**Hand-over note: personal mini centrifuge for microtubes**

I visited a laboratory distributor whose customers queue at one shared machine just to spin droplets off the caps and walls of their tubes. They want a small bench centrifuge for each worker. One fixed speed is enough. Spins last 5 to 20 seconds, about 50 a day.

- **Tubes:** six at a time, 1.5 or 2 mL, snap or screw cap. Body 10.8 mm, rim 13 mm, length 39 to 40.6 mm, up to 3 g full. Loaded from above.
- **Field:** at least 1,700 x g at the tube tips.
- **Size, shut:** at most 170 x 140 mm on the bench and 120 mm high. Mass at most 0.9 kg.
- **Steadiness:** it must not creep, even if opposite tubes differ by 0.3 g.
- **Lid:** users want to see the tubes. One finger opens it with at most 10 N, and it stays open. Closing takes at most 15 N. It bears a hand leaning on top, 50 N.
- **Safety:** it runs only with the lid shut. Opening the lid brings the rotor to rest within 5 s. It can also be switched off with the lid shut.
- **Washing:** the rotor comes off by hand, without tools, with at most 20 N. A second rotor for tube strips will follow and must fit the same drive.
- **Supply:** the distributor's 12 V, 2.2 A adapter, plug 5.5 x 2.1 mm, centre positive. Starting must not overload it.
- **Surroundings:** bench or cold room, 4 to 40 °C. Wiped with mild soap or 70% ethanol. Spilled sample must not get into the motor.
- **Volume:** 30,000 a year.
- **Cost:** works cost of €20 without the adapter. They would rather lose speed settings and a timer than go over it.

The designer's answer:

## What the spin demands

At 6,000 rpm (628 rad/s), a tip 49 mm from the axis sees 1.118e-5 x 4.9 x 6,000² = 1,970 x g. The shortest tubes end 1.6 x 0.707 = 1.1 mm nearer the axis. For them the 1,700 x g limit is reached at about 5,630 rpm, so the speed may sag by 6%.

- **Tube:** 0.003 kg x 628² x 0.049 m = 58 N at most. On a tube leaning 45°, that is 41 N along it and 41 N across it.
- **Unbalance:** 0.3 g at about 40 mm gives 0.0003 x 0.04 x 628² = 4.7 N, turning with the rotor. The whole unit weighs about 7 N.
- **Hand:** 50 N on the crown of the lid.

## Fitting the tubes into 140 mm

| Choice | Options | Result |
|---|---|---|
| Tube position | Level tubes | They cannot be dropped in from above without swinging holders. Loses. |
| | 30° from upright, same mouth circle | Tips reach about 41 mm: 1,650 x g at 6,000 rpm. Too little. |
| | **45°** | Tips reach 49 mm. Chosen. |
| Motor | Brushless with controller | Holds its speed, but the cost aim has no room for a function nobody asked for. |
| | **Brushed, direct drive** | Air drag sets the speed. Chosen. |
| Motor mounting | Rigid | The full 4.7 N reaches the case. |
| | **Soft** | Of the sideways force, about a fifth gets through. Chosen. |
| Rotor fixing | Nut | Can be left loose, and takes several turns. |
| | **Snap with push button** | One push frees it. Chosen. |

The rotor is 68 mm across. Its tubes pass about 4 mm inside the lid's rear wall, the nearest point. The motor hangs through the deck, so the shut unit is only 109 mm high.

## A speed that settles by itself

The 385-size motor is wound for 7,600 rpm idle and 2.7 A stalled, which means 4.4 ohms. At 0.6 A it turns at 7,600 x (1 - 0.6 x 4.4 / 12) = about 5,930 rpm.

Stalled, it would overload the 2.2 A adapter, so a bridge on the board holds the current to 1.9 A. The same bridge shorts the motor to brake it. The full rotor has about 3.3e-5 kg m² and the motor gives 0.015 V s, so the time constant is 3.3e-5 x 4.4 / 0.015² = 0.65 s.

Without supply the bridge cannot brake, and pulling the plug would let the rotor coast. A relay on the board, held open by the adapter alone, therefore shorts the motor whenever the supply is gone. It is rated for 12 / 4.4 = 2.7 A, as the motor idles faster without its rotor, and its coil takes 0.2 W. Of the parts on the board, the model shows only the lid switch.

The lid switch is rated at 0.1 A and cannot carry motor current. It lies in series with the power button in the bridge's control loop, at 3 mA. A broken lead there also brakes the motor.

## Keeping it still on the bench

Three hollow silicone isolators, each 3 N/mm sideways, carry about 0.14 kg of motor, cone and full rotor. That gives √(9,000 / 0.14) / 2π = 40 Hz, or 2,400 rpm. Tilting is estimated to stay below 4,000 rpm. The motor has 1.65 mm of room all round in the deck. Silicone changes little in stiffness between 4 and 40 °C.

A 4 mm steel plate in the foot adds 12,700 mm² x 4 mm x 7.85 g/cm³ = 400 g. A soft sole is moulded round it.

## A rotor that goes on at any angle

A 15° taper centres the rotor. Its six pointed keys slide between the hub's eight pointed splines into one of twelve seats. Two spring catches snap over a ledge that runs all round the bore. Their 45° wedge, pressed in by 0.3 mm, draws the rotor down, and a flat land of 0.6 mm behind it locks.

Pushing the central button 2.8 mm drives a hollow cone over the catch tips. The root strain is then 1.5 x 1.55 x 2.26 / 19.5² = 1.4%, which acetal takes repeatedly. The strip rotor needs only the same bore.

## One press opens and stops

A torsion spring gives the shut lid 60 N mm against about 40 N mm of weight, so it rises once unhooked. It swings 95°, where its own weight also holds it open.

The latch is a rocking tab. Its hook overlaps the lid's ledge by 1.4 mm and lies in front of the pivot, so a pull on the lid turns it further in. Its coil spring starts at 7.1 N on a 12.5 mm arm; a finger 15.5 mm in front of the pivot feels 7.1 x 12.5 / 15.5 = 5.7 N, rising to about 7 N. The hook's 29° ramp has no flat, so a lid that has not latched springs up again.

The switch opens after the lid's lug has risen about 1.2 mm, at 36.7 mm from the hinge: 1.9°.

## Where spilled sample goes

Liquid that runs through the rotor falls into a well in the cone and leaves by a gutter at the rear. A chimney round the shaft and a raised pad under the screws keep it from the motor. The cone's foot overhangs a 3 mm collar round the motor opening in the deck.

## Materials and processes at 30,000 a year

| Piece | Material | Process | What it asks of the shape |
|---|---|---|---|
| Housing | ABS | Injection moulding | 2 mm walls, cored bosses, slides for side holes |
| Lid | PC: clear and tough | Injection moulding, polished | Ledge open from above |
| Rotor | ABS | Injection moulding | Halves meet inside each tube hole, so no slides |
| Motor cone | ABS | Injection moulding | Bosses and gutter along the pull |
| Latch | ABS | Injection moulding | Cored lip |
| Hub | Acetal | Injection moulding | Windows under the catches |
| Release button | PA6 | Injection moulding | Slots cored by slides |
| Isolators, 3 | Silicone | Compression moulding | Soft enough to strip off a core pin |
| Ballast | S235, zinc plated | Stamping | Holes wider than the plate is thick |
| Base | TPE | Moulded over the ballast | Keyed through holes |
| Lid spring | 301 stainless | Wire bending | Two legs |
| Latch and release springs | 304 stainless | Coiling | Closed ends |
| Hinge pin | 304 stainless | Cold heading | Knurl and pointed ends |
| Board | FR4 | Etched, soldered and coated | Lid switch soldered on |
| Label | PVC film | Printing and die cutting | Round ends |

The cost aim also settles the rotor: moulded in ABS it needs no machining.

**Bought:** motor, latching panel button with nut and washer, sealed lid switch, latch pin, grooved cross pin, washers and screws.

## Order of assembly

1. Screw the motor into the cone. Fit spring, button and cross pin to the hub, and press the hub on the shaft.
2. Push the isolators into the deck, lower in the drive, and fit washers and screws from below.
3. Stick on the label and snap on the rotor.
4. Place latch, lid and lid spring. With the lid open and the spring nearly slack, press in the hinge pin.
5. Slide in the latch pin; fit its keeper screw and the latch spring.
6. Fit the power button and the board, and plug in both leads.
7. Screw on the weighted base.

## Check against the brief

| Target | Verdict |
|---|---|
| Six tubes, loaded from above | Met: 11.0 mm holes for 10.8 mm bodies, 13.2 mm seats for 13 mm rims |
| 1,700 x g | To be tested; 1,930 to 1,970 at 6,000 rpm, by length of tube |
| 170 x 140 x 120 mm | Met: about 150 x 126 x 109 mm, power button included |
| 0.9 kg | Met: 0.73 kg |
| No creeping with 0.3 g difference | To be tested, also while passing the critical speeds |
| See the tubes | Met: see-through lid, smoked |
| Open with 10 N, stays open | Met on the front half of the tab's lip, with 5.7 to 8 N; right at its root about 10 N, to be tested. The lid stays open by spring and weight |
| Close with 15 N | To be tested; estimated 10 N, more if the ramp is rough |
| 50 N on the lid | To be tested |
| Runs only shut; can be switched off | Switching off: met, by the power button. Running only when shut: missed by 2°, as a lid held down by hand but not yet latched already lets the motor run. A second switch, opened whenever the tab is rocked, must join the loop, and the lid switch must move to the front beside the latch, where the lid travels about three times as far, so that it closes only while the ledge rocks the tab; its exact height has to be worked out |
| At rest within 5 s | To be tested; time constant 0.65 s |
| Rotor off with 20 N, no tools | To be tested; estimated 12 N |
| Second rotor | Met at the hub; its tubes must keep inside the same sweep |
| Adapter | To be tested; 1.9 A limit. The housing has the opening for the plug, and the socket, 5.5 x 2.1 mm and to be wired centre positive, is one of the board's parts that the model does not show |
| 4 to 40 °C, soap, 70% ethanol | To be tested |
| No spill in the motor | To be tested |
| 50 spins a day | To be tested on latch and hinge |
| €20 | Not costed; parts, moulding and assembly have to be added up before release |

Weak spots that I accept, except where marked open:

- The lid can be opened before the rotor stands still. The label says to keep fingers out until it does.
- There is no gasket, so the lid does not hold back aerosol.
- The deck's switch slot and latch pocket, and the lid spring's slot above the board, are open to spills; the lid switch beneath is sealed, but its terminals are not. On a bare board, salty sample could bridge them and run the motor with the lid open, so the board and these terminals are coated. The tab switch's terminals will need the same.
- A rotor merely laid on the catches stands 5.5 mm high and is driven only by friction. The label says to press it down until it clicks, but that is not enough. Open: the lid needs a ring inside that keeps it from shutting over a raised rotor; its height has to be worked out.
- Strong solvents craze the lid.
- Hub, cone and motor are replaced as one unit.

The model that follows still lacks the tab switch, the moved lid switch and the lid's ring. I will not release it without all three.

design.py (build123d, millimetres) builds the pieces and their assembly, and ends with product, the parts list, where each made piece names the folder of its shop programs. Its other words: bodies: what moves as one, the first standing still; joins: how the copies of a body hold; joints: a tree, each at 0 in the pose drawn; after: joints that move first; holds_by: the pair that keeps a setting, or hand, or load; stops: copies that meet at the end of a range; followers: pushed along until they touch; springs: their two ends; order: each copy with the way it comes from, and how far; show: about six seconds of the product at work; comes_out: pulls right out; along: threaded on before the wire is fixed; limbs: a latch, tab or flap that bends as part of its piece; yearly: how many are made in a year; spec: the ratings, loads, sizes and flows of such a product; aside: pushed off its place meanwhile; harnesses: wires and cables with their ends, holds and runs, cut to length. Part 1 of 2:

FILE: design.py
"""Personal mini centrifuge: six microtubes, 6,000 rpm, 12 V. The rotor turns about z; the front faces -x."""
import math
from functools import cache

from build123d import *


WALL, DRAFT, RIB_DRAFT, SHUT_DRAFT, EDGE_R = 2, 1, 0.6, 3, 0.8
ON, UNDER = (Align.CENTER, Align.CENTER, Align.MIN), (Align.CENTER, Align.CENTER, Align.MAX)

# Shells, as rows: height, reach to the front, to the rear and to each side, fullness of the rear corners
SKIRT = [(0, 89.8, 60.6, 63.1, 2.7), (10, 89.1, 60.3, 62.8, 2.7), (20, 87.1, 59.9, 62.3, 2.7), (30, 83.5, 59.4, 61.6, 2.7),
         (40, 78.7, 58.9, 60.8, 2.7), (50, 73.8, 58.4, 59.9, 2.7), (60, 69, 57.9, 59, 2.7)]
PLINTH = [(26, 79.5, 55, 57.5, 2.7), (50, 68, 52, 52.5, 2.7)]
DOME = [(26, 84, 58.7, 61.2, 2.7), (38, 77.8, 57.7, 59.8, 2.7), (50, 71.6, 56.6, 58.3, 2.6), (62, 65.2, 55.5, 56.6, 2.4),
        (73, 59.9, 54.4, 54.9, 2.2), (83, 54.6, 53, 53, 2.1), (91, 48.5, 50.4, 50.2, 2), (97.5, 41, 46, 45.4, 2),
        (102.5, 32.3, 39.5, 38.3, 2), (105.8, 23, 30.5, 28.8, 2), (107.7, 14, 19, 17.7, 2), (108.7, 6, 6.5, 6.3, 2)]
RIM_Z, DECK_Z, TOP_Z = 4.5, 47.5, 109
SEAT = [(-72, 30), (-25, 35), (25, 41)]  # the lid's seat rises from front to rear
SEAT_FRONT, SEAT_REAR = SEAT[0][1], SEAT[-1][1]
DECK_CORNER = [(23, 70), (37, 27)]  # the deck is cut back beside the hinge
VENT_D, VENT_RING_D = 4, 16

# Hinge
HINGE_X, HINGE_Z, KNUCKLE_R, LID_OPEN = 53, 48, 4.9, 95
HINGE_HALF, EAR_HALF, EAR_R, HINGE_PLAY = DECK_CORNER[1][1], 32.5, 3.3, 0.3
KNUCKLE_WALL, RIM_TILT = 4.2, 0.15  # the rim lands in front and clears its seat by 0.35 at the hinge
HEEL_REACH, HEEL_RISE, HEEL_W = 4.8, 5.4, 24  # the open lid's heel lies on the hinge block
HINGE_PIN, PIN_PLAY, PIN_POINT = 2.5, 0.2, 0.6
PIN_TIGHT = 0.02  # pins and motor shaft hold by knurls or grooves that stand 0.15 over this, and are drawn plain

# Lid spring, wound round the hinge pin: 60 N mm on the shut lid, whose weight gives 40, and 4 N mm on the open one
COIL_WIRE, COIL_R, COIL_PITCH, COIL_TURNS, COIL_WOUND = 0.9, 2, 1, 14, 102
FOOT_LEG, FOOT_LEAN, LID_LEG, LID_LEAN, KNEE, LID_TIP = 8.5, 4, 4.5, 35, 37.5, 10
COIL_ANGLE = 360 * COIL_TURNS + LID_LEAN - FOOT_LEAN
COIL_L = COIL_PITCH * COIL_ANGLE / 360

# Latch
LATCH_X, LATCH_Z, LATCH_SWING = -70.5, 26.5, 8  # pivot
TAB_AXIS_X = -38  # the tab is curved about this upright line, like the lid's front
TAB_FOOT, TAB_TOP, TAB_FOOT_HALF, TAB_TOP_HALF, TAB_GAP = 31.6, 46.6, 15.5, 9.3, 0.4
TAB_PROFILE = [(-79.3, TAB_FOOT), (-83, TAB_FOOT + 0.1), (-87.5, 34), (-87.5, 37.1), (-79.1, 37.3), (-73.7, TAB_TOP + 1), (-71.5, TAB_TOP + 1)]
LIP_R = 34
HOOK_X, HOOK_Z, HOOK_W, HOOK_BITE, HOOK_PLAY, HOOK_RAMP = -71.2, 43, 10, 1.4, 0.5, 29
LID_CLEAR = 1.6  # from this angle up the lid's ledge is off the hook's ramp
POCKET_FRONT, POCKET_BACK, POCKET_HALF, POCKET_SILL = -79.5, -66.8, 7, 36
WEB_T, PIVOT_R, PIVOT_HALF, CRADLE_W, LATCH_PIN = 3.4, 2.6, 4.3, 2.5, (2, 18)
KEEPER_AT, KEEPER_Z = (LATCH_X + 1.5, 12), LATCH_Z + 1.2  # a screw whose head keeps the loose pin in
TAIL_X, TAIL_Z = -58, 26.5  # the spring's lower seat
LATCH_SPRING = dict(wire=0.7, outer=6, active_coils=10, free_length=24, fitted_length=DECK_Z - WALL - TAIL_Z)

# Lid switch, a sealed long-stroke microswitch under the slot at the side seam
SLOT_X, SLOT_W, SLOT_Y, SLOT_TOP = 14.5, 9, (-57.6, -50.5), 43.3
LUG_X, LUG_Y, LUG_L, LUG_T = 16.3, -55.7, 3.5, 2.7
SWITCH_X, SWITCH_Y = 12, -55.2
SWITCH_L, SWITCH_H, SWITCH_T, SWITCH_PINS, SWITCH_HOLE = 13.3, 7, 5.3, (-5.08, 0, 5.08), 1.3
PLUNGER_D, PLUNGER_FREE, PLUNGER_HELD = 3, 11, 2  # it switches 0.8 +-0.3 down and bottoms at 3.5

# Board, socket and power button
BOARD_Z, BOARD_T = 18, 1.6
BOARD_TOP = BOARD_Z + BOARD_T
LUG_FOOT = BOARD_TOP + PLUNGER_FREE - PLUNGER_HELD
BOARD_OUTLINE = [(-10, -58.6), (21.5, -58.2), (34, -46), (34, -28), (53, -28), (56.6, -10), (56.6, 18), (24, 18), (24, -20), (-10, -30)]
BOARD_SCREWS = [(44, 12), (43, -21), (12, -44)]
VOLTS, AMPS = 12, 0.6
SOCKET_X, SOCKET_Z, SOCKET_HOLE = 43.3, BOARD_TOP + 6.5, 11.5  # for a DC barrel plug 5.5 x 2.1
POWER_AT = Location((-85.8, 0, 17), (0, -75, 0))  # the switch's sunk seat, square to the leaning front wall
POWER_CAP, POWER_TOP, POWER_TRAVEL = 12.3, 3.5, 1.5
POWER_FLANGE, POWER_BARREL, POWER_STEM, POWER_DEPTH, POWER_PANEL, NUT_AF, NUT_T = 0.4, 8, 5, 15, 1.4, 10, 2

# Base and ballast
BASE_EDGE = [(0, 4), (0.6, 2.5), (1.8, 1.4), (3.2, 0.9), (RIM_Z, 0.8)]  # height, set back from the skirt
BALLAST_Z, BALLAST_T, BASE_LIP = 3.2, 4, 1.2
BALLAST_TOP = BALLAST_Z + BALLAST_T
BALLAST_HALF = [(-82.5, 24, 28), (-34, 56, 75), (54.5, 56, 40)]  # corners and their radii
BALLAST_CORNERS = BALLAST_HALF + [(x, -y, r) for x, y, r in BALLAST_HALF[::-1]]
KEY_HOLES, KEY_D = [(-20, 0)] + [(x, y) for x in (-34, 24) for y in (-22, 22)], 6
CASE_SCREWS = [(x, side * y) for x, y in ((-47, 29), (41, 36)) for side in (-1, 1)]
CASE_SCREW, SMALL_SCREW, PILOT = (3.5, 16), (2.9, 9.5), 0.8
# Screw bosses, as rows: places, foot, screw, depth of the hole
BOSSES = [(CASE_SCREWS, BALLAST_TOP, CASE_SCREW, 30.5), (BOARD_SCREWS, BOARD_TOP, SMALL_SCREW, 24.5), ([KEEPER_AT], KEEPER_Z, SMALL_SCREW, 10.2)]

# Motor cone
CONE_PROFILE = [(36.6, 48.7), (36.5, 49.4), (19.8, 64.5), (17.5, 71.3)]  # radius, height
CONE_WALL, WELL_R = 1.6, 13.3
MOTOR_Z, MOTOR_D, MOTOR_L, MOTOR_BOSS, MOTOR_SCREW_X, MOTOR_TAG_X = 54, 27.7, 37.8, 10, 8, 9.1  # can size 385
SHAFT_D, SHAFT_L, SHAFT_FLAT = 2.3, 12, 0.85
WELL_Z, PAD_Z = MOTOR_Z + CONE_WALL, MOTOR_Z + 3
CHIMNEY_R, CHIMNEY_TOP, DRAIN_W, DRAIN_ANGLE = 3.7, 59.6, 5, 25

# Three hollow isolators of 30 Shore A, each 9 N/mm along and 3 N/mm across: the drive passes its critical speeds below 4,000 rpm
MOUNT_R, MOUNTS, MOTOR_GAP_R, MOUNT_HOLE, ISOLATOR_HALF, SQUEEZE = 25.3, 3, 15.5, 10, 5.5, 0.4
ISOLATOR = [(MOUNT_HOLE / 2, WALL / 2), (6.3, WALL / 2), (6.3, 2), (5, 2.2), (5, 3.8), (3.8, 4.8), (3.8, ISOLATOR_HALF),
            (SMALL_SCREW[0], ISOLATOR_HALF), (SMALL_SCREW[0], 4.5), (4.2, 3.4)]  # its upper half
MOUNT_Z, WASHER_T, LOCK_T = DECK_Z - WALL / 2, 0.8, 0.5
MOUNT_FOOT, MOUNT_TOP = MOUNT_Z - ISOLATOR_HALF + SQUEEZE, MOUNT_Z + ISOLATOR_HALF - SQUEEZE

# Coupling: a taper centres the rotor, pointed teeth find each other and drive it, and two catches wedge its ledge down
LEDGE_R, LEDGE_Z, TAPER_TOP, TAPER_FOOT, TAPER_ANGLE = 8.5, 77, 76.5, 72, 15
TOOTH_W, TOOTH_POINT, SPLINE_TIP, KEY_TIP, SPLINES = 2.4, 2, 71, 65.7, (30, 60, 120, 150)
CATCH_W, CATCH_TOP, CATCH_SWING, CATCH_PRELOAD, WEDGE = 4.6, 82, 7.5, 0.3, 0.55  # drawn free: the seated rotor holds them in by their preload
BARB_R, BARB_Z = LEDGE_R + WEDGE + 0.6, LEDGE_Z + WEDGE - CATCH_PRELOAD

# Hub and release button
HUB_FOOT, HUB_FLOOR, HUB_R, HUB_INSIDE, HUB_GAP = 57, 62.5, 10.9, 7.2, 7
HUB_UNDER = HUB_FLOOR - WALL
BRACE_X, BRACE_T, BRACE_H = 4.9, 1.1, 4
CATCH_PROFILE = [(6.45, HUB_UNDER), (8, HUB_UNDER), (8.15, BARB_Z - WEDGE), (LEDGE_R, BARB_Z - WEDGE), (LEDGE_R + WEDGE, BARB_Z),
                 (BARB_R, BARB_Z), (BARB_R, BARB_Z + 0.5), (7.3, CATCH_TOP), (6.65, CATCH_TOP)]
CAM_MOUTH, CAM_TOP, RELEASE_TOP, RELEASE_TRAVEL = (7.65, 81.7), (4.7, 85.2), 87, 2.8  # a full push draws each barb 0.3 clear of the ledge
POST_R, POST_TOP = 2.9, CAM_TOP[1] - RELEASE_TRAVEL
SLEEVE_BORE, SLEEVE_R, SLEEVE_FOOT = POST_R + 0.08, 4, 67.2
CROSS_PIN, CROSS_PIN_Z, PUNCH_D, SPRING_Z = (1.5, 8), 69.5, 3, 72.5
RELEASE_SPRING = dict(wire=0.4, outer=3.5, active_coils=13, free_length=16, fitted_length=CAM_TOP[1] - SPRING_Z)

# Rotor
ROTOR_R, ROTOR_EDGE, ROTOR_ROUND, CREST_R = 33.9, 84, 0.6, 25.8
NECK_R, NECK_TOP, NECK_STEP, FOOT_R, ROTOR_FOOT, ROTOR_LIFT = 13.2, 78.3, 73.3, 12.3, 64.5, 26
TUBE_HOLE, TUBE_SEAT = 11, (13.2, 16.4)  # standard rotor hole for 1.5 and 2 ml microtubes: body 10.8, rim 13
PLACES, TUBE_LEAN, MOUTH_R, MOUTH_Z, DISH_WALL = 6, 45, 19.5, 88.2, 3.2  # tubes reach 49 from the axis: 1,970 g
POCKET_R, SADDLE_R, GUSSET_Y, GUSSET_T = 16, 30.3, 5.8, 1.6
TUBE_AT = Location((MOUTH_R, 0, MOUTH_Z), (0, -TUBE_LEAN, 0))

# Warning label: a band round this centre, so many degrees to each side
LABEL_X, LABEL_R, LABEL_W, LABEL_HALF, LABEL_T = -17.5, 39, 17, 50, 0.2


def ring(z, front, rear, side, full):
    """A level outline: half an ellipse in front, fuller corners behind."""
    points = []
    for k in range(24):
        c, s = math.cos(k * math.pi / 12), math.sin(k * math.pi / 12)
        reach, n = (rear, full) if c > 0 else (front, 2)
        bulge = (abs(c) ** n + abs(s) ** n) ** (-1 / n)
        points.append((reach * c * bulge, side * s * bulge, z))
    return Wire([Edge.make_spline(points, periodic=True, parameters=list(range(25)))])


def shell(rows, inset=0):
    """The solid through the rows, or the one that lies inset within it."""
    rings = []
    for k, row in enumerate(rows):
        below, above = rows[max(k - 1, 0)], rows[min(k + 1, len(rows) - 1)]
        leans = [math.atan2(below[i] - above[i], above[0] - below[0]) for i in (1, 2, 3)]
        drop = inset * math.sin(sum(leans) / 3)
        rings.append(ring(row[0] - drop, *(r - (inset - drop * math.sin(a)) / math.cos(a) for r, a in zip(row[1:4], leans)), row[4]))
    return Solid.make_loft(rings)


def under_seat(drop, floor, reach=120):
    """All that lies between a floor and the lid's seat."""
    wave = [(x, z - drop) for x, z in SEAT]
    with BuildPart() as space:
        with BuildSketch(Plane.XZ):
            with BuildLine():
                Spline(*wave, tangents=[(1, 0), (1, 0)])
                Polyline(wave[0], (-reach, wave[0][1]), (-reach, floor), (reach, floor), (reach, wave[-1][1]), wave[-1])
            make_face()
        extrude(amount=reach, both=True)
    return space.part


def under_rim(lift=0):
    """All that lies below the lid's rim."""
    return under_seat(-lift, 0).rotate(Axis((TAB_PROFILE[0][0], 0, SEAT_FRONT), (0, 1, 0)), -RIM_TILT)


def wedge(x0, x1, z0, half0, z1, half1):
    """A bar along x whose half width changes with its height."""
    with BuildPart() as bar:
        with BuildSketch(Plane.YZ.offset(x0)):
            Polygon((-half0, z0), (half0, z0), (half1, z1), (-half1, z1), align=None)
        extrude(amount=x1 - x0, dir=(1, 0, 0))
    return bar.part


def turned(profile):
    """A profile of (radius, height) points, revolved about z."""
    with BuildPart() as solid:
        with BuildSketch(Plane.XZ):
            Polygon(*profile, align=None)
        revolve(axis=Axis.Z)
    return solid.part


def slope(height, angle=DRAFT):
    return height * math.tan(math.radians(angle))


def deck_plan(inset):
    """The deck and the hinge block seen from above, as a drafted prism."""
    half = [(-100, 70), *DECK_CORNER, (70, HINGE_HALF)]
    with BuildPart() as prism:
        with BuildSketch(Plane.XY.offset(SEAT_REAR - 18)):
            Polygon(*[(x, -y) for x, y in half], *half[::-1], align=None)
            offset(amount=slope(18, 2) - inset, kind=Kind.INTERSECTION)
        extrude(amount=36, taper=2)
    return prism.part


@cache
def housing_form(inset):
    """Skirt, plinth and hinge block as one solid: the outside, or the room within."""
    with BuildPart() as upper:
        add(shell(PLINTH, inset))
        split(bisect_by=Plane.XY.offset(DECK_Z - inset), keep=Keep.BOTTOM)
        if not inset:
            fillet(upper.faces().sort_by(Axis.Z)[-1].edges(), EDGE_R)
        with BuildSketch(Plane.XZ):
            r, foot = KNUCKLE_R - inset, HINGE_Z - 12
            with BuildLine():
                crown = CenterArc((HINGE_X, HINGE_Z), r, DRAFT, 160 - DRAFT)
                blend = JernArc(crown @ 1, crown % 1, 3.7 + inset, -60)  # it sweeps down into the deck
                Polyline(blend @ 1, ((blend @ 1).X - 1, foot), (HINGE_X + r + slope(12), foot), crown @ 0)
            make_face()
        extrude(amount=40, both=True)
        add(deck_plan(inset), mode=Mode.INTERSECT)
        add(shell(SKIRT, inset + 0.4), mode=Mode.INTERSECT)
    with BuildPart() as form:
        add(shell(SKIRT, inset))
        add(under_seat(inset, RIM_Z - inset), mode=Mode.INTERSECT)
        if not inset:
            fillet([e for e in form.edges().filter_by(GeomType.BSPLINE) if e.center().Z > SEAT_FRONT - 1], EDGE_R)
        add(upper.part)
    return form.part


def latch_pocket(floor):
    """The opening in the plinth's front that takes the latch and the lid's tongue."""
    with BuildPart() as pocket:
        with BuildSketch(Plane.XY.offset(floor)):
            with Locations(((POCKET_FRONT + POCKET_BACK) / 2, 0)):
                Rectangle(POCKET_BACK - POCKET_FRONT, 2 * POCKET_HALF)
            offset(amount=-slope(POCKET_SILL - floor, RIB_DRAFT), kind=Kind.INTERSECTION)
        extrude(amount=DECK_Z + 5 - floor, taper=-RIB_DRAFT)
    return pocket.part


def power_opening():
    """A level hole for the leaning barrel, and a well that the cap sinks into."""
    middle = (POWER_AT * Pos(0, 0, -POWER_PANEL / 2)).position
    with BuildPart() as opening:
        with Locations(Location((POWER_AT * Pos(0, 0, 1)).position, (0, 90, 0))):
            Cylinder(POWER_CAP / 2 + 0.5, 60)
        split(bisect_by=Plane(POWER_AT), keep=Keep.TOP)
        with Locations(Location(middle + Vector(3, 0, 0), (0, 90, 0))):
            Cylinder(POWER_BARREL / 2 + 0.25, 8, align=UNDER)
    return opening.part


def socket_opening():
    with BuildPart() as opening, Locations(Location((SKIRT[0][2] - 4, 0, SOCKET_Z), (0, 90, 0))):
        Cylinder(SOCKET_HOLE / 2, 30, align=ON)
    return opening.part


def spring_slot():
    """The lid spring's leg swings in this slot in the hinge block"""
    with BuildPart() as slot:
        with BuildSketch(Plane.XY.offset(HINGE_Z - 2)):
            with Locations((HINGE_X + 2, COIL_L / 2)):
                Rectangle(9, 2 * COIL_WIRE)
        extrude(amount=2 * KNUCKLE_R, taper=-DRAFT)
    return slot.part


def boss_hollows():
    """The tall front bosses are also cored from above, where the label covers them"""
    return [Solid.make_cone(2, 2.15, 9, Plane((x, y, DECK_Z - 8))) for x, y in CASE_SCREWS[:2]]


def pilot(screw, deep):
    """A drafted hole for a thread-forming screw."""
    r = PILOT * screw[0] / 2 + 0.05
    return Solid.make_cone(r, r - slope(deep, RIB_DRAFT), deep)


@cache
def make_housing():
    ceiling, cheek_foot = DECK_Z - WALL, LATCH_Z - 3
    with BuildPart() as room:
        add(housing_form(WALL))
        for places, foot, screw, deep in BOSSES:
            with Locations(*[(x, y, foot) for x, y in places]):
                Cone(screw[0], screw[0] + slope(45, RIB_DRAFT), 45, align=ON, mode=Mode.SUBTRACT)
                add(pilot(screw, deep))
        with BuildSketch(Plane.XY.offset(cheek_foot)):  # cheeks and back wall of the latch pocket
            with Locations(((POCKET_FRONT + POCKET_BACK) / 2 + 1.5, 0)):
                Rectangle(POCKET_BACK - POCKET_FRONT, 2 * (POCKET_HALF + 1.7))
        extrude(amount=25, taper=-RIB_DRAFT, mode=Mode.SUBTRACT)
        for side, foot in ((-1, cheek_foot), (1, KEEPER_Z)):  # an end stop for the latch pin, and a web to its keeper's boss
            with BuildSketch(Plane.XY.offset(foot)):
                with Locations((LATCH_X + 0.4, side * (LATCH_PIN[1] / 2 + 0.3))):
                    Rectangle(5, 2.4)
            extrude(amount=20, taper=-RIB_DRAFT, mode=Mode.SUBTRACT)
        add(wedge(POCKET_BACK - 1, POCKET_BACK + 3, cheek_foot - 1, 4.3, POCKET_SILL, 4))  # doorway for the latch's tail
        with BuildSketch(Plane.XY.offset(HINGE_Z - KNUCKLE_R)):  # thick ends of the hinge block
            with Locations(*[(HINGE_X + 1, s * (HINGE_HALF - KNUCKLE_WALL / 2)) for s in (-1, 1)]):
                Rectangle(11, KNUCKLE_WALL)
        extrude(amount=2 * KNUCKLE_R, taper=-RIB_DRAFT, mode=Mode.SUBTRACT)
        with Locations((TAIL_X, 0, ceiling + 1)):  # spring peg
            Cone(2, 2.2, 7, align=UNDER, mode=Mode.SUBTRACT)
        with Locations(POWER_AT * Pos(3, 0, -POWER_PANEL)):  # flat for the button's nut
            Box(21, 26, 4, align=ON, mode=Mode.SUBTRACT)
    with BuildPart() as housing:
        add(housing_form(0))
        add(room.part, mode=Mode.SUBTRACT)
        add(turned([(0, DECK_Z - 1), (MOTOR_GAP_R + 1.7, DECK_Z - 1), (MOTOR_GAP_R + 1.5, DECK_Z + 3), (0, DECK_Z + 3)]))  # spill collar
        with Locations((0, 0, ceiling - 1)):
            Cone(MOTOR_GAP_R, MOTOR_GAP_R + 0.2, 8, align=ON, mode=Mode.SUBTRACT)
        with Locations((0, 0, MOUNT_Z)), PolarLocations(MOUNT_R, MOUNTS, 60):
            Cylinder(MOUNT_HOLE / 2, 2 * WALL, mode=Mode.SUBTRACT)
        add(latch_pocket(cheek_foot - 1), mode=Mode.SUBTRACT)
        with Locations((LATCH_X, 0, LATCH_Z)):  # the pin lies under two arches and on two cradles
            Box(LATCH_PIN[0] + PIN_PLAY, LATCH_PIN[1] + 0.6, 4, align=UNDER, mode=Mode.SUBTRACT)
            with Locations(*[(0, s * (POCKET_HALF - CRADLE_W / 2 - 0.05), 0) for s in (-1, 1)]):
                Box(6, CRADLE_W, 3, align=UNDER)
            Cylinder((LATCH_PIN[0] + PIN_PLAY) / 2, LATCH_PIN[1] + 0.6, rotation=(90, 0, 0), mode=Mode.SUBTRACT)
        with BuildSketch(Plane.XY.offset(SEAT_REAR - 4)):  # slot for the lid's lug
            with Locations((SLOT_X, sum(SLOT_Y) / 2)):
                Rectangle(SLOT_W, SLOT_Y[1] - SLOT_Y[0])
        extrude(amount=SLOT_TOP - SEAT_REAR + 4, taper=DRAFT, mode=Mode.SUBTRACT)
        add([power_opening(), socket_opening(), spring_slot(), *boss_hollows()], mode=Mode.SUBTRACT)
        with Locations((HINGE_X, 0, HINGE_Z)):
            Cylinder((HINGE_PIN - PIN_TIGHT) / 2, 2 * EAR_HALF, rotation=(90, 0, 0), mode=Mode.SUBTRACT)
    return housing.part


def tab_outline(gap):
    """The tab seen from the front, as a drafted bar along x; with a gap it is the lid's notch."""
    flare = (TAB_FOOT_HALF - TAB_TOP_HALF) / (TAB_TOP - TAB_FOOT)
    low, top = TAB_FOOT_HALF + 5 * flare + gap, TAB_TOP_HALF + gap
    with BuildPart() as bar:
        with BuildSketch(Plane((POCKET_BACK, 0, 0), (0, -1, 0), (-1, 0, 0))) as front:
            Polygon((-low, TAB_FOOT - 5), (low, TAB_FOOT - 5), (top, TAB_TOP + gap), (-top, TAB_TOP + gap), align=None)
            fillet(front.vertices().group_by(Axis.Y)[-1], 3 + gap)
        extrude(amount=45, taper=DRAFT)
    return bar.part


def hinge_notch(reach):
    half, top = HINGE_HALF + HINGE_PLAY, HINGE_Z + HEEL_RISE
    return wedge(40, reach, SEAT_REAR - 2, half + slope(2, 2), top, half - slope(top - SEAT_REAR, 2))


def ear_relief(reach):
    """What the ears lose behind and below the pin, so that they turn clear of the seat."""
    with BuildPart() as relief:
        with BuildSketch(Plane.XZ):
            Polygon((HINGE_X - 1, SEAT_REAR - 2), (reach, SEAT_REAR - 2), (reach, HINGE_Z), (HINGE_X + EAR_R - 0.1, HINGE_Z), align=None)
        extrude(amount=EAR_HALF + 4, both=True)
    return relief.part


def hook_recess():
    """Room for the hook above the lid's ledge, open upward."""
    with BuildPart() as recess:
        with BuildSketch(Plane.XY.offset(HOOK_Z - HOOK_PLAY)):
            with Locations((HOOK_X + 0.4, 0)):
                Rectangle(6, HOOK_W + 0.8, align=(Align.MAX, Align.CENTER))
        extrude(amount=14, taper=-DRAFT)
    return recess.part


@cache
def make_lid(drilled=True):
    ledge, tip = HOOK_Z - HOOK_PLAY, HOOK_X - HOOK_BITE
    with BuildPart() as room:
        add(shell(DOME, WALL))
        for side in (-1, 1):  # gussets behind the hinge ears
            with BuildSketch(Plane.XY.offset(SEAT_REAR - 1)):
                with Locations((HINGE_X + 1, side * (HINGE_HALF + 1.2))):
                    Rectangle(14, 1.6)
            extrude(amount=40, taper=-RIB_DRAFT, mode=Mode.SUBTRACT)
        with BuildSketch(Plane.XY.offset(HINGE_Z)):  # between them the wall thickens toward the heel
            with Locations((HINGE_X, 0)):
                Rectangle(14, 2 * HINGE_HALF + 2)
                Circle(110, align=(Align.MAX, Align.CENTER), mode=Mode.SUBTRACT)
        extrude(amount=30, taper=-RIB_DRAFT, mode=Mode.SUBTRACT)
    with BuildPart() as lid:
        add(shell(DOME))
        add(turned([(0, TOP_Z - 2), (VENT_RING_D / 2 + 0.6, TOP_Z - 2), (VENT_RING_D / 2 - 0.6, TOP_Z), (0, TOP_Z)]))
        for side in (-1, 1):  # hinge ears
            with BuildSketch(Plane((HINGE_X, side * EAR_HALF, HINGE_Z), (1, 0, 0), (0, side, slope(1)))):
                Circle(EAR_R)
                with Locations((0, side * 4)):
                    Rectangle(2 * EAR_R, 8)
            extrude(amount=-7)
        with Locations((HINGE_X + HEEL_REACH, 0, HINGE_Z + HEEL_RISE)):
            Box(3.5, HEEL_W, WALL, align=(Align.MAX, Align.CENTER, Align.MIN))
        add(room.part, mode=Mode.SUBTRACT)
        add([under_rim(), tab_outline(TAB_GAP), hinge_notch(70), ear_relief(70)], mode=Mode.SUBTRACT)
        with BuildPart():  # a tongue hangs behind the tab
            with BuildSketch(Plane.XZ):
                Polygon((HOOK_X + 0.3, ledge - 3), (HOOK_X + 2.3, ledge - 3), (HOOK_X + 2.6, 52.5), (HOOK_X + 0.1, 48), align=None)
            extrude(amount=POCKET_HALF, both=True)
            add(wedge(-80, -60, ledge - 4, POCKET_HALF - 0.7, 56, POCKET_HALF - 0.5), mode=Mode.INTERSECT)
        with BuildSketch(Plane.XZ):  # its ledge; the ramp runs to the tip, so that an unlatched lid is pushed back up
            Polygon((tip, ledge), (tip + slope(3, HOOK_RAMP), ledge - 3), (HOOK_X + 1, ledge - 3), (HOOK_X + 1, ledge), align=None)
        extrude(amount=HOOK_W / 2 + 0.3, both=True)
        add(hook_recess(), mode=Mode.SUBTRACT)
        with BuildPart() as lug:  # it presses the lid switch, and finds its slot by a lead-in
            with BuildSketch(Plane.XY.offset(LUG_FOOT)):
                with Locations((LUG_X, LUG_Y)):
                    Rectangle(LUG_L, LUG_T)
            extrude(amount=35, taper=-RIB_DRAFT)
            chamfer(lug.faces().sort_by(Axis.Z)[0].edges().filter_by(Axis.X), 0.6)
            add(shell(DOME, WALL / 2), mode=Mode.INTERSECT)
        with Locations((HINGE_X, 0, HINGE_Z)):
            Cylinder((HINGE_PIN + PIN_PLAY) / 2, 90, rotation=(90, 0, 0), mode=Mode.SUBTRACT)
        if drilled:  # the vent is drilled where the sprue stood
            with Locations((0, 0, TOP_Z)):
                Hole(VENT_D / 2, 6)
    return lid.part


def lip_hollow():
    with BuildPart() as hollow:  # the lip is cored out from behind
        with BuildSketch(Plane((HOOK_X, 0, TAB_FOOT + 2.9), (0, -1, 0), (-1, 0, 0))):
            Rectangle(22, 2.2)
        extrude(amount=11, taper=DRAFT)
    return hollow.part


def hook_ramp():
    """What lies over the hook's ramp, which runs unbroken to the tab's top, so that the lid finds no rest short of the hook"""
    with BuildPart() as ramp:
        with BuildSketch(Plane.XZ), Locations((HOOK_X, HOOK_Z)):
            Polygon((0, 0), (2, 0), (2, 4), (-slope(4, HOOK_RAMP), 4), align=None)
        extrude(amount=HOOK_W / 2 + 0.8, both=True)
    return ramp.part


@cache
def make_latch():
    with BuildPart() as latch:
        with BuildSketch(Plane.XZ) as section:
            Polygon(*TAB_PROFILE, align=None)
            fillet(section.vertices().sort_by_distance((TAB_PROFILE[4][0], TAB_PROFILE[4][1], 0))[0], 3)
        revolve(axis=Axis((TAB_AXIS_X, 0, 0), (0, 0, 1)))
        with Locations((TAB_PROFILE[2][0] + 0.5 + LIP_R, 0, 0)):  # the lip's front edge
            Cone(LIP_R + 0.6, LIP_R - 0.4, 60, align=ON, mode=Mode.INTERSECT)
        add(tab_outline(0), mode=Mode.INTERSECT)
        fillet(latch.edges().sort_by_distance((TAB_PROFILE[3][0], 0, TAB_PROFILE[3][1]))[0], EDGE_R)
        add(lip_hollow(), mode=Mode.SUBTRACT)
        with BuildSketch(Plane.XZ):  # hook
            Polygon((-74.6, HOOK_Z), (HOOK_X, HOOK_Z), (HOOK_X, HOOK_Z + 3), (-73.4, HOOK_Z + 3), align=None)
        extrude(amount=HOOK_W / 2, both=True)
        add(hook_ramp(), mode=Mode.SUBTRACT)
        with BuildPart():  # web: a nose for the rest stop, a tail for the spring
            with BuildSketch(Plane.XZ):
                Polygon((-80, 32.4), (LATCH_X - 2.2, LATCH_Z - 2.5), (TAIL_X, TAIL_Z - 2.3), (TAIL_X, TAIL_Z - 0.2), (TAIL_X - 4, TAIL_Z - 0.2),
                        (LATCH_X + 3, LATCH_Z + 2), (POCKET_BACK, POCKET_SILL - 1), (POCKET_BACK, POCKET_SILL + 1.5), (-77, POCKET_SILL + 2),
                        (-83, POCKET_SILL), (-83, 33), align=None)
            extrude(amount=WEB_T, both=True)
            with BuildSketch(Plane.YZ.offset(-84)):
                Rectangle(WEB_T, 90)
            extrude(amount=28, taper=RIB_DRAFT, mode=Mode.INTERSECT)
        with Locations((TAIL_X, 0, TAIL_Z)):  # the tail is as wide as its spring
            Box(TAIL_X - LATCH_X, LATCH_SPRING["outer"], 2.5, align=(Align.MAX, Align.CENTER, Align.MAX))
            Cylinder(LATCH_SPRING["outer"] / 2, 2.5, align=UNDER)
            Cone(2.2, 1.6, 1.5, align=ON)
        with Locations(*[Location((LATCH_X, 0, LATCH_Z), (a, 0, 0)) for a in (90, -90)]):
            Cone(PIVOT_R + 0.1, PIVOT_R, PIVOT_HALF, align=ON)
            Cone(LATCH_PIN[0] / 2 + 0.05, (LATCH_PIN[0] + PIN_PLAY) / 2, PIVOT_HALF, align=ON, mode=Mode.SUBTRACT)
    return latch.part


def drain(wall=0):
    """The gutter that falls from the well's floor to the back of the cone, or the outside of its walls"""
    with BuildPart() as gutter:
        with Locations(Rot(0, 0, DRAIN_ANGLE) * Location((WELL_R, 0, WELL_Z), (0, 4, 0))):
            add(wedge(-2, 22, -wall, DRAIN_W / 2 + wall, 18, DRAIN_W / 2 + wall + slope(18)))
    return gutter.part


@cache
def make_cone():
    foot, edge, shoulder, top = CONE_PROFILE
    boss, seat = SMALL_SCREW[0], ISOLATOR[6][0]
    inside = [(WELL_R + CONE_WALL - 0.1, MOTOR_Z), (WELL_R + CONE_WALL + 0.1, top[1] - 2.5), (top[0] - 1, top[1] - 2.5), (shoulder[0] - 1.5, shoulder[1] - 0.8), (foot[0] - 1.7, foot[1])]
    with BuildPart() as room:
        add(turned([(0, MOUNT_FOOT - 1), (0, MOTOR_Z), *inside, (inside[-1][0], MOUNT_FOOT - 1)]))
        add(drain(1.2), mode=Mode.SUBTRACT)
        with PolarLocations(MOUNT_R, MOUNTS, 60):  # bosses through the isolators, with shoulders that stand on them
            add(turned([(0, MOUNT_FOOT), (boss, MOUNT_FOOT), (boss + 0.1, MOUNT_TOP), (seat, MOUNT_TOP), (seat + 0.15, shoulder[1]), (0, shoulder[1])]), mode=Mode.SUBTRACT)
            with Locations((0, 0, MOUNT_FOOT)):
                add(pilot(SMALL_SCREW, 15.2))
    with BuildPart() as cone:
        add(turned([(0, MOUNT_FOOT), (foot[0] - 3, MOUNT_FOOT), (foot[0] - 3, foot[1]), *CONE_PROFILE, (WELL_R + 0.25, top[1]), (WELL_R, WELL_Z), (0, WELL_Z)]))
        fillet(cone.edges().group_by(Axis.Z)[-1], 0.6)
        add([room.part, drain()], mode=Mode.SUBTRACT)
        with BuildSketch(Plane.XY.offset(WELL_Z)):  # a pad lifts the screw holes off the floor, and a chimney guards the bearing
            SlotCenterToCenter(2 * MOTOR_SCREW_X, 6.4)
            Circle(MOTOR_BOSS / 2 + CONE_WALL)
        extrude(amount=PAD_Z - WELL_Z)
        add(turned([(0, PAD_Z), (CHIMNEY_R + 1.1, PAD_Z), (CHIMNEY_R + 1, CHIMNEY_TOP), (0, CHIMNEY_TOP)]))
        with Locations(Location((0, 0, MOTOR_Z), (180, 0, 0))):
            CounterBoreHole(CHIMNEY_R, MOTOR_BOSS / 2 + 0.05, 2.1)
            with GridLocations(2 * MOTOR_SCREW_X, 0, 2, 1):
                Hole(1.4)
    return cone.part


def make_isolator():
    return turned(ISOLATOR + [(r, -z) for r, z in ISOLATOR[::-1]])


def shaft_section(tight=0):
    with BuildSketch() as section:
        Circle((SHAFT_D - tight) / 2)
        with Locations((0, SHAFT_FLAT - tight / 2)):
            Rectangle(3, 1, align=(Align.CENTER, Align.MIN), mode=Mode.SUBTRACT)
    return section.sketch


def taper(z):
    """The point at this height on the taper that hub and rotor share."""
    return LEDGE_R + slope(TAPER_TOP - z, TAPER_ANGLE), z


def tooth(root, tip):
    """A drive tooth along x: upright flanks from its root, then a point."""
    half, shoulder = TOOTH_W / 2, tip - math.copysign(TOOTH_POINT, tip - root)
    wide = half + slope(abs(shoulder - root), RIB_DRAFT)
    with BuildPart() as bar:
        with BuildSketch(Plane.YZ.offset(LEDGE_R + 0.8)):
            Polygon((-wide, root), (wide, root), (half, shoulder), (0, tip), (-half, shoulder), align=None)
        extrude(amount=2, dir=(1, 0, 0))
    return bar.part


def catch_window():
    """The way under each barb, out through the hub's floor."""
    with BuildPart() as window:
        add(wedge(-15, 15, HUB_FOOT, CATCH_W / 2 + 0.4, BARB_Z, CATCH_W / 2 + 0.1))
        add(turned([(0, HUB_FOOT), (CATCH_PROFILE[1][0], HUB_FOOT), *CATCH_PROFILE[1:5], (0, BARB_Z)]), mode=Mode.SUBTRACT)
    return window.part


def pin_way():
    """The cross pin's hole in the post, and the punch's way to it through the wall."""
    with BuildPart() as way, Locations(Location((0, 0, CROSS_PIN_Z), (90, 0, 0))):
        Cylinder(PUNCH_D / 2, 80)
        Cylinder(PUNCH_D / 2, 2 * SLEEVE_R, mode=Mode.SUBTRACT)
        Cylinder((CROSS_PIN[0] - PIN_TIGHT) / 2, 2 * SLEEVE_R)
    return way.part


@cache
def make_hub():
    top, wall_r = TAPER_TOP - 0.3, taper(TAPER_FOOT)[0]
    with BuildPart() as catches:
        add(turned(CATCH_PROFILE))
        add(wedge(-10, 10, HUB_UNDER, CATCH_W / 2, CATCH_TOP, CATCH_W / 2 - 0.25), mode=Mode.INTERSECT)
    with BuildPart() as splines:
        with PolarLocations(0, 2), Locations(*[Rot(0, 0, a) for a in SPLINES]):
            add(tooth(HUB_FLOOR, SPLINE_TIP))
        add(turned([(0, HUB_FLOOR), (HUB_R + 0.05, HUB_FLOOR), (HUB_R - 0.02, SPLINE_TIP - TOOTH_POINT), (HUB_R - 0.5, TAPER_FOOT), (0, TAPER_FOOT)]), mode=Mode.INTERSECT)
    with BuildPart() as hub:
        add(turned([(0, HUB_FOOT), (POST_R, HUB_FOOT), (POST_R + 0.1, HUB_UNDER), (HUB_R + 0.3, HUB_UNDER), (HUB_R + 0.3, HUB_FLOOR), (wall_r + 0.1, HUB_FLOOR),
                    taper(TAPER_FOOT), taper(top), (HUB_INSIDE + 0.2, top), (HUB_INSIDE, HUB_FLOOR), (0, HUB_FLOOR)]))
        add(wedge(-15, 15, HUB_FLOOR, HUB_GAP / 2 - 0.15, top, HUB_GAP / 2), mode=Mode.SUBTRACT)  # the catches stand in two gaps in the wall
        add(catch_window(), mode=Mode.SUBTRACT)
        add([catches.part, splines.part])
        with BuildSketch(Plane.XY.offset(HUB_FLOOR)), GridLocations(2 * BRACE_X, 0, 2, 1):  # two ribs brace the wall's halves against the taper's squeeze
            Rectangle(BRACE_T, 2 * HUB_INSIDE)
        extrude(amount=BRACE_H, taper=DRAFT)
        with Locations((0, 0, HUB_FLOOR)):  # the post guides the button and houses its spring
            Cone(POST_R + slope(POST_TOP - HUB_FLOOR, RIB_DRAFT), POST_R, POST_TOP - HUB_FLOOR, align=ON)
        with Locations((0, 0, SPRING_Z)):
            Cone(RELEASE_SPRING["outer"] / 2 + 0.15, RELEASE_SPRING["outer"] / 2 + 0.25, POST_TOP - SPRING_Z, align=ON, mode=Mode.SUBTRACT)
        with BuildSketch(Plane.XY.offset(HUB_FOOT)):
            add(shaft_section(PIN_TIGHT))
        extrude(amount=MOTOR_Z + SHAFT_L - HUB_FOOT, mode=Mode.SUBTRACT)
        with Locations((0, 0, HUB_FOOT)):  # lead-in for the shaft
            Cone(SHAFT_D / 2 + 0.3, SHAFT_FLAT - 0.1, 1, align=ON, mode=Mode.SUBTRACT)
        add(pin_way(), mode=Mode.SUBTRACT)
    return hub.part


def sleeve_slot(length):
    with BuildPart() as slot, Locations((0, 0, CROSS_PIN_Z - CROSS_PIN[0] / 2)):
        Box(CROSS_PIN[0] + PIN_PLAY, length, CROSS_PIN[0] + RELEASE_TRAVEL + 0.3, align=ON)
    return slot.part


@cache
def make_release():
    rim, ceiling = LEDGE_R - 0.3, CAM_TOP[1]
    lean = slope(ceiling - SLEEVE_FOOT, RIB_DRAFT)
    with BuildPart() as button:
        with BuildSketch(Plane.XZ):
            with BuildLine():
                crown = Spline((rim - 0.1, 83.2), (5.6, RELEASE_TOP - 0.5), (0, RELEASE_TOP), tangents=[(-0.1, 1), (-1, 0)])
                Polyline(crown @ 1, (0, ceiling), (SLEEVE_BORE, ceiling), (SLEEVE_BORE + lean, SLEEVE_FOOT), (SLEEVE_R, SLEEVE_FOOT), (SLEEVE_R + lean, ceiling),
                         CAM_TOP, CAM_MOUTH, (rim, CAM_MOUTH[1]), crown @ 0)
            make_face()
        revolve(axis=Axis.Z)
        add(sleeve_slot(3 * SLEEVE_R), mode=Mode.SUBTRACT)
    return button.part


def dish(r, under=0):
    """The point at this radius on the rotor's dish, or so far under it."""
    return r, MOUTH_Z + slope(r - MOUTH_R, TUBE_LEAN) - under / math.cos(math.radians(TUBE_LEAN))


def tube_place():
    """A tube hole, which runs on through the skirt as a saddle; its flat seat is wider sideways, for a cap's hinge and tab."""
    r = TUBE_HOLE / 2
    with BuildPart() as place:
        for rise, flare in ((0, 0), (2.4, 3)):
            with BuildSketch(Plane.XY.offset(rise)):
                SlotOverall(TUBE_SEAT[1] + 2 * flare, TUBE_SEAT[0] + 2 * flare, rotation=90)
        loft(ruled=True)
        add(turned([(0, -22), (r, -22), (r, -0.5), (r + 0.5, 0), (0, 0)]))
        with BuildSketch(Plane.XZ):  # small upright flats at its sides let the mould's halves draw
            with Locations((0, -DISH_WALL / 2)), PolarLocations(0, 2):
                Polygon(*[(slope(h, TUBE_LEAN + SHUT_DRAFT), h) for h in (-0.2, 2)], (-0.2, 2), align=None)
        extrude(amount=r + 0.03, both=True)
    return place.part


@cache
def make_rotor():
    bore, mouth = HUB_R + 0.1, taper(TAPER_FOOT - 0.5)
    with BuildPart() as gussets:  # a pair beside each tube ties the skirt, on which the tube leans, to the neck
        with BuildSketch(Plane((LEDGE_R, 0, NECK_STEP))):
            Rectangle(25, 2 * (GUSSET_Y + GUSSET_T), align=(Align.MIN, Align.CENTER))
        extrude(amount=20, taper=-RIB_DRAFT)
        with BuildSketch(Plane((SADDLE_R + 0.4, 0, NECK_STEP))):
            RectangleRounded(25, 2 * GUSSET_Y + 0.2, 3.5, align=(Align.MAX, Align.CENTER))
        extrude(amount=20, taper=RIB_DRAFT, mode=Mode.SUBTRACT)
    with BuildPart() as room:
        with BuildSketch(Plane.XZ) as hollow:
            Polygon((SADDLE_R, ROTOR_EDGE), dish(CREST_R, DISH_WALL), dish(POCKET_R, DISH_WALL), (POCKET_R - 0.1, 75), (SADDLE_R, 75), align=None)
            fillet(hollow.vertices().sort_by(Axis.Y)[-1], 1)
        revolve(axis=Axis.Z)
        with PolarLocations(0, PLACES):
            add(gussets.part, mode=Mode.SUBTRACT)
    with BuildPart() as keys:
        with PolarLocations(0, PLACES, SPLINES[0] / 2):
            add(tooth(mouth[1], KEY_TIP))
        add(turned([(0, ROTOR_FOOT), (mouth[0] + 0.1, ROTOR_FOOT), mouth, (0, mouth[1])]), mode=Mode.SUBTRACT)
    with BuildPart() as rotor:
        with BuildSketch(Plane.XZ) as section:
            with BuildLine():
                skirt = ThreePointArc((ROTOR_R, ROTOR_EDGE + 0.8), (30.6, 90.1), dish(CREST_R))
                Polyline(skirt @ 1, dish(BARB_R + 0.7), (BARB_R + 0.5, LEDGE_Z), (LEDGE_R, LEDGE_Z), taper(TAPER_TOP), mouth, (bore - 0.05, mouth[1]),
                         (bore + 0.02, ROTOR_FOOT + 0.6), (bore + 0.4, ROTOR_FOOT), (FOOT_R, ROTOR_FOOT), (FOOT_R + 0.15, NECK_STEP), (NECK_R, NECK_STEP),
                         (NECK_R + 0.1, NECK_TOP), (SADDLE_R, ROTOR_EDGE), (ROTOR_R, ROTOR_EDGE), skirt @ 0)
            make_face()
            fillet(section.vertices().sort_by(Axis.Y)[-1], 1.6)
            fillet(section.vertices().sort_by_distance((ROTOR_R, ROTOR_EDGE, 0))[0], ROTOR_ROUND)
        revolve(axis=Axis.Z)
        add(room.part, mode=Mode.SUBTRACT)
        add(keys.part)
        with PolarLocations(0, PLACES), Locations(TUBE_AT):
            add(tube_place(), mode=Mode.SUBTRACT)
    return rotor.part


def ballast_outline(inset=0):
    with BuildSketch() as outline:
        Polygon(*[c[:2] for c in BALLAST_CORNERS[::-1]], align=None)
        for x, y, r in BALLAST_CORNERS:
            fillet(outline.vertices().sort_by_distance((x, y, 0))[0], r)
        if inset:
            offset(amount=-inset)
    return outline.sketch


@cache
def make_ballast():
    with BuildPart() as plate:
        with BuildSketch(Plane.XY.offset(BALLAST_Z)):
            add(ballast_outline())
            with Locations(*KEY_HOLES):
                Circle(KEY_D / 2, mode=Mode.SUBTRACT)
            with Locations(*CASE_SCREWS):
                Circle(CASE_SCREW[0] / 2 + 0.5, mode=Mode.SUBTRACT)
        extrude(amount=BALLAST_T)
    return plate.part


@cache
def make_base():
    _, front, rear, side, full = SKIRT[0]
    within = lambda z, inset: (z, front - inset, rear - inset, side - inset, full)
    top = BALLAST_TOP + BASE_LIP
    with BuildPart() as base:
        add(shell([within(*step) for step in BASE_EDGE]))
        add(shell([within(RIM_Z, WALL + 0.4), within(top, WALL + 0.8)]))  # spigot in the housing's mouth
        with BuildSketch(Plane.XY.offset(BALLAST_TOP)):  # a lip is left over the ballast's edge
            add(ballast_outline(1.5))
        extrude(amount=BASE_LIP, mode=Mode.SUBTRACT)
        with Locations(*[(x, y, BALLAST_TOP) for x, y in KEY_HOLES]):  # heads that key it to the ballast
            Cylinder(KEY_D / 2 + 1.5, BASE_LIP, align=ON)
        add(make_ballast(), mode=Mode.SUBTRACT)
        with Locations(*CASE_SCREWS):
            Cone(4.6, 4.3, BALLAST_Z, align=ON, mode=Mode.SUBTRACT)
            Cylinder(CASE_SCREW[0] / 2 + 0.5, BALLAST_TOP, align=ON, mode=Mode.SUBTRACT)
    return base.part


def make_label():
    with BuildPart() as label:
        with BuildSketch():
            with BuildLine(mode=Mode.PRIVATE):
                middle = CenterArc((LABEL_X, 0), LABEL_R, 180 - LABEL_HALF, 2 * LABEL_HALF)
            SlotArc(middle, LABEL_W)
        extrude(amount=LABEL_T, dir=(0, 0, 1))
    return label.part


def make_pin(d, length, point):
    with BuildPart() as pin:
        Cylinder(d / 2, length, align=ON)
        chamfer(pin.edges().filter_by(GeomType.CIRCLE), point)
    return pin.part


def make_hinge_pin():
    return make_pin(HINGE_PIN, 2 * EAR_HALF, PIN_POINT)


def make_spring(sizes):
    with BuildPart() as spring:
        Cylinder(sizes["outer"] / 2, sizes["fitted_length"], align=ON)
        Hole(sizes["outer"] / 2 - sizes["wire"])
    return spring.part


@cache
def spring_legs():
    """The lid spring's legs, each from the coil to its tip: down to the hinge block's back wall, and up by a knee to the lid."""
    with BuildLine(Plane(Location((HINGE_X, -COIL_L / 2, HINGE_Z), (90, 0, FOOT_LEAN)))) as foot:
        Line((COIL_R, 0), (COIL_R, -FOOT_LEG))
    with BuildLine(Plane(Location((HINGE_X, COIL_L / 2, HINGE_Z), (90, 0, LID_LEAN)))) as arm:
        Line((COIL_R, 0), (COIL_R, LID_LEG))
        knee = CenterArc((2 * COIL_R, LID_LEG), COIL_R, 180, -KNEE)
        Line(knee @ 1, knee @ 1 + (knee % 1) * LID_TIP)
    return foot.wire(), arm.wire()

def make_lid_spring():
    with BuildPart() as spring:
        with Locations(Location((HINGE_X, 0, HINGE_Z), (90, 0, 0))):  # the coils are drawn as a plain ring
            Cylinder(COIL_R + COIL_WIRE / 2 + 0.02, COIL_L + COIL_PITCH)
            Hole(COIL_R - COIL_WIRE / 2 - 0.02)
        for leg in spring_legs():
            with BuildSketch(Plane(leg @ 0, z_dir=leg % 0)):
                Circle(COIL_WIRE / 2)
            sweep(path=leg)
    return spring.part


def make_board():
    with BuildPart() as board:
        with BuildSketch() as outline:
            Polygon(*BOARD_OUTLINE, align=None)
            fillet(outline.vertices(), 2)
            with Locations(*BOARD_SCREWS):
                Circle(1.6, mode=Mode.SUBTRACT)
            with Locations(*[(SWITCH_X + x, SWITCH_Y) for x in SWITCH_PINS]):
                Circle(SWITCH_HOLE / 2, mode=Mode.SUBTRACT)
        extrude(amount=BOARD_T)
    return board.part


# Bought parts

def make_motor():
    with BuildPart() as motor:
        Cylinder(MOTOR_D / 2, MOTOR_L - 5.5, align=UNDER)
        fillet(motor.faces().sort_by(Axis.Z)[-1].edges(), 0.9)
        Cylinder(MOTOR_D / 2 - 0.5, MOTOR_L, align=UNDER)  # end cap
        Cylinder(MOTOR_BOSS / 2, 2, align=ON)
        Cylinder(SHAFT_D / 2 + 0.02, 6, mode=Mode.SUBTRACT)
        with GridLocations(2 * MOTOR_SCREW_X, 0, 2, 1):
            Cylinder(1.25, 6, mode=Mode.SUBTRACT)
        with Locations((0, 0, -MOTOR_L)):
            Cylinder(MOTOR_BOSS / 2, 2.5, align=UNDER)  # rear bearing
            with GridLocations(2 * MOTOR_TAG_X, 0, 2, 1):
                Box(0.4, 2.8, 5, align=UNDER)  # terminals
    return motor.part


def make_shaft():
    with BuildPart() as shaft:
        Cylinder(SHAFT_D / 2, 5.8)
        with BuildSketch():
            add(shaft_section())
        extrude(amount=SHAFT_L)
        chamfer(shaft.edges().group_by(Axis.Z)[-1], 0.2)
    return shaft.part


def make_washer(bore, outside, thick):
    """Waves and teeth are drawn flat"""
    with BuildPart() as washer:
        Cylinder(outside / 2, thick, align=ON)
        Hole(bore / 2)
    return washer.part


def make_screw(d, length, head_d, head_h, point):
    with BuildPart() as screw:
        add(turned([(0, -length), (d / 2 - 0.4 * point, -length), (d / 2, point - length), (d / 2, 0), (head_d / 2, 0), (head_d / 2, head_h), (0, head_h)]))
        fillet(screw.edges().group_by(Axis.Z)[-1], head_h / 2)
        with Locations(*[Location((0, 0, head_h), (0, 0, a)) for a in (0, 90)]):
            Box(d, d / 4, head_h, mode=Mode.SUBTRACT)  # cross recess
    return screw.part


def make_power_body():
    with BuildPart() as body:
        Cylinder(POWER_BARREL / 2 + 1.5, POWER_FLANGE, align=ON)
        Cylinder(POWER_BARREL / 2, 9, align=UNDER)
        Cylinder(POWER_BARREL / 2 - 0.5, POWER_DEPTH, align=UNDER)
        with Locations((0, 0, -1 - POWER_TRAVEL)):
            Cylinder(POWER_STEM / 2 + 0.1, 6, align=ON, mode=Mode.SUBTRACT)
    return body.part


def make_power_key():
    r, under = POWER_CAP / 2, POWER_FLANGE + POWER_TRAVEL
    with BuildPart() as key:
        with BuildSketch(Plane.XZ):
            with BuildLine():
                Polyline((0, POWER_TOP), (0, -1), (POWER_STEM / 2, -1), (POWER_STEM / 2, under), (r, under), (r, under + 0.5))
                TangentArc((0, POWER_TOP), (r, under + 0.5), tangent=(1, 0))
            make_face()
            with Locations((0.6 * r, POWER_TOP - 0.2)):  # a ring is sunk in the cap
                Circle(0.45, mode=Mode.SUBTRACT)
        revolve(axis=Axis.Z)
    return key.part


def make_power_nut():
    r, lead, rise = POWER_BARREL / 2, 0.15, 0.052 * NUT_AF
    with BuildPart() as nut:
        add(turned([(r + lead, 0), (0.58 * NUT_AF, 0), (0.58 * NUT_AF, NUT_T - rise), (0.49 * NUT_AF, NUT_T), (r + lead, NUT_T), (r, NUT_T - lead), (r, lead)]))
        with BuildSketch():
            RegularPolygon(NUT_AF / 2, 6, major_radius=False)
        extrude(amount=NUT_T, mode=Mode.INTERSECT)
    return nut.part


def make_switch_case():
    with BuildPart() as case:
        Box(SWITCH_L, SWITCH_T, SWITCH_H, align=ON)
        with Locations((LUG_X - SWITCH_X, 0, SWITCH_H)):
            Hole(PLUNGER_D / 2 + 0.05, SWITCH_H - 1)
        with Locations(*[(x, 0, 0) for x in SWITCH_PINS]):
            Box(0.9, 0.5, 3.5, align=UNDER)
    return case.part


def make_switch_plunger():
    with BuildPart() as plunger:
        Cylinder(PLUNGER_D / 2, 6.5, align=UNDER)
        fillet(plunger.edges().group_by(Axis.Z)[-1], 0.8)
    return plunger.part
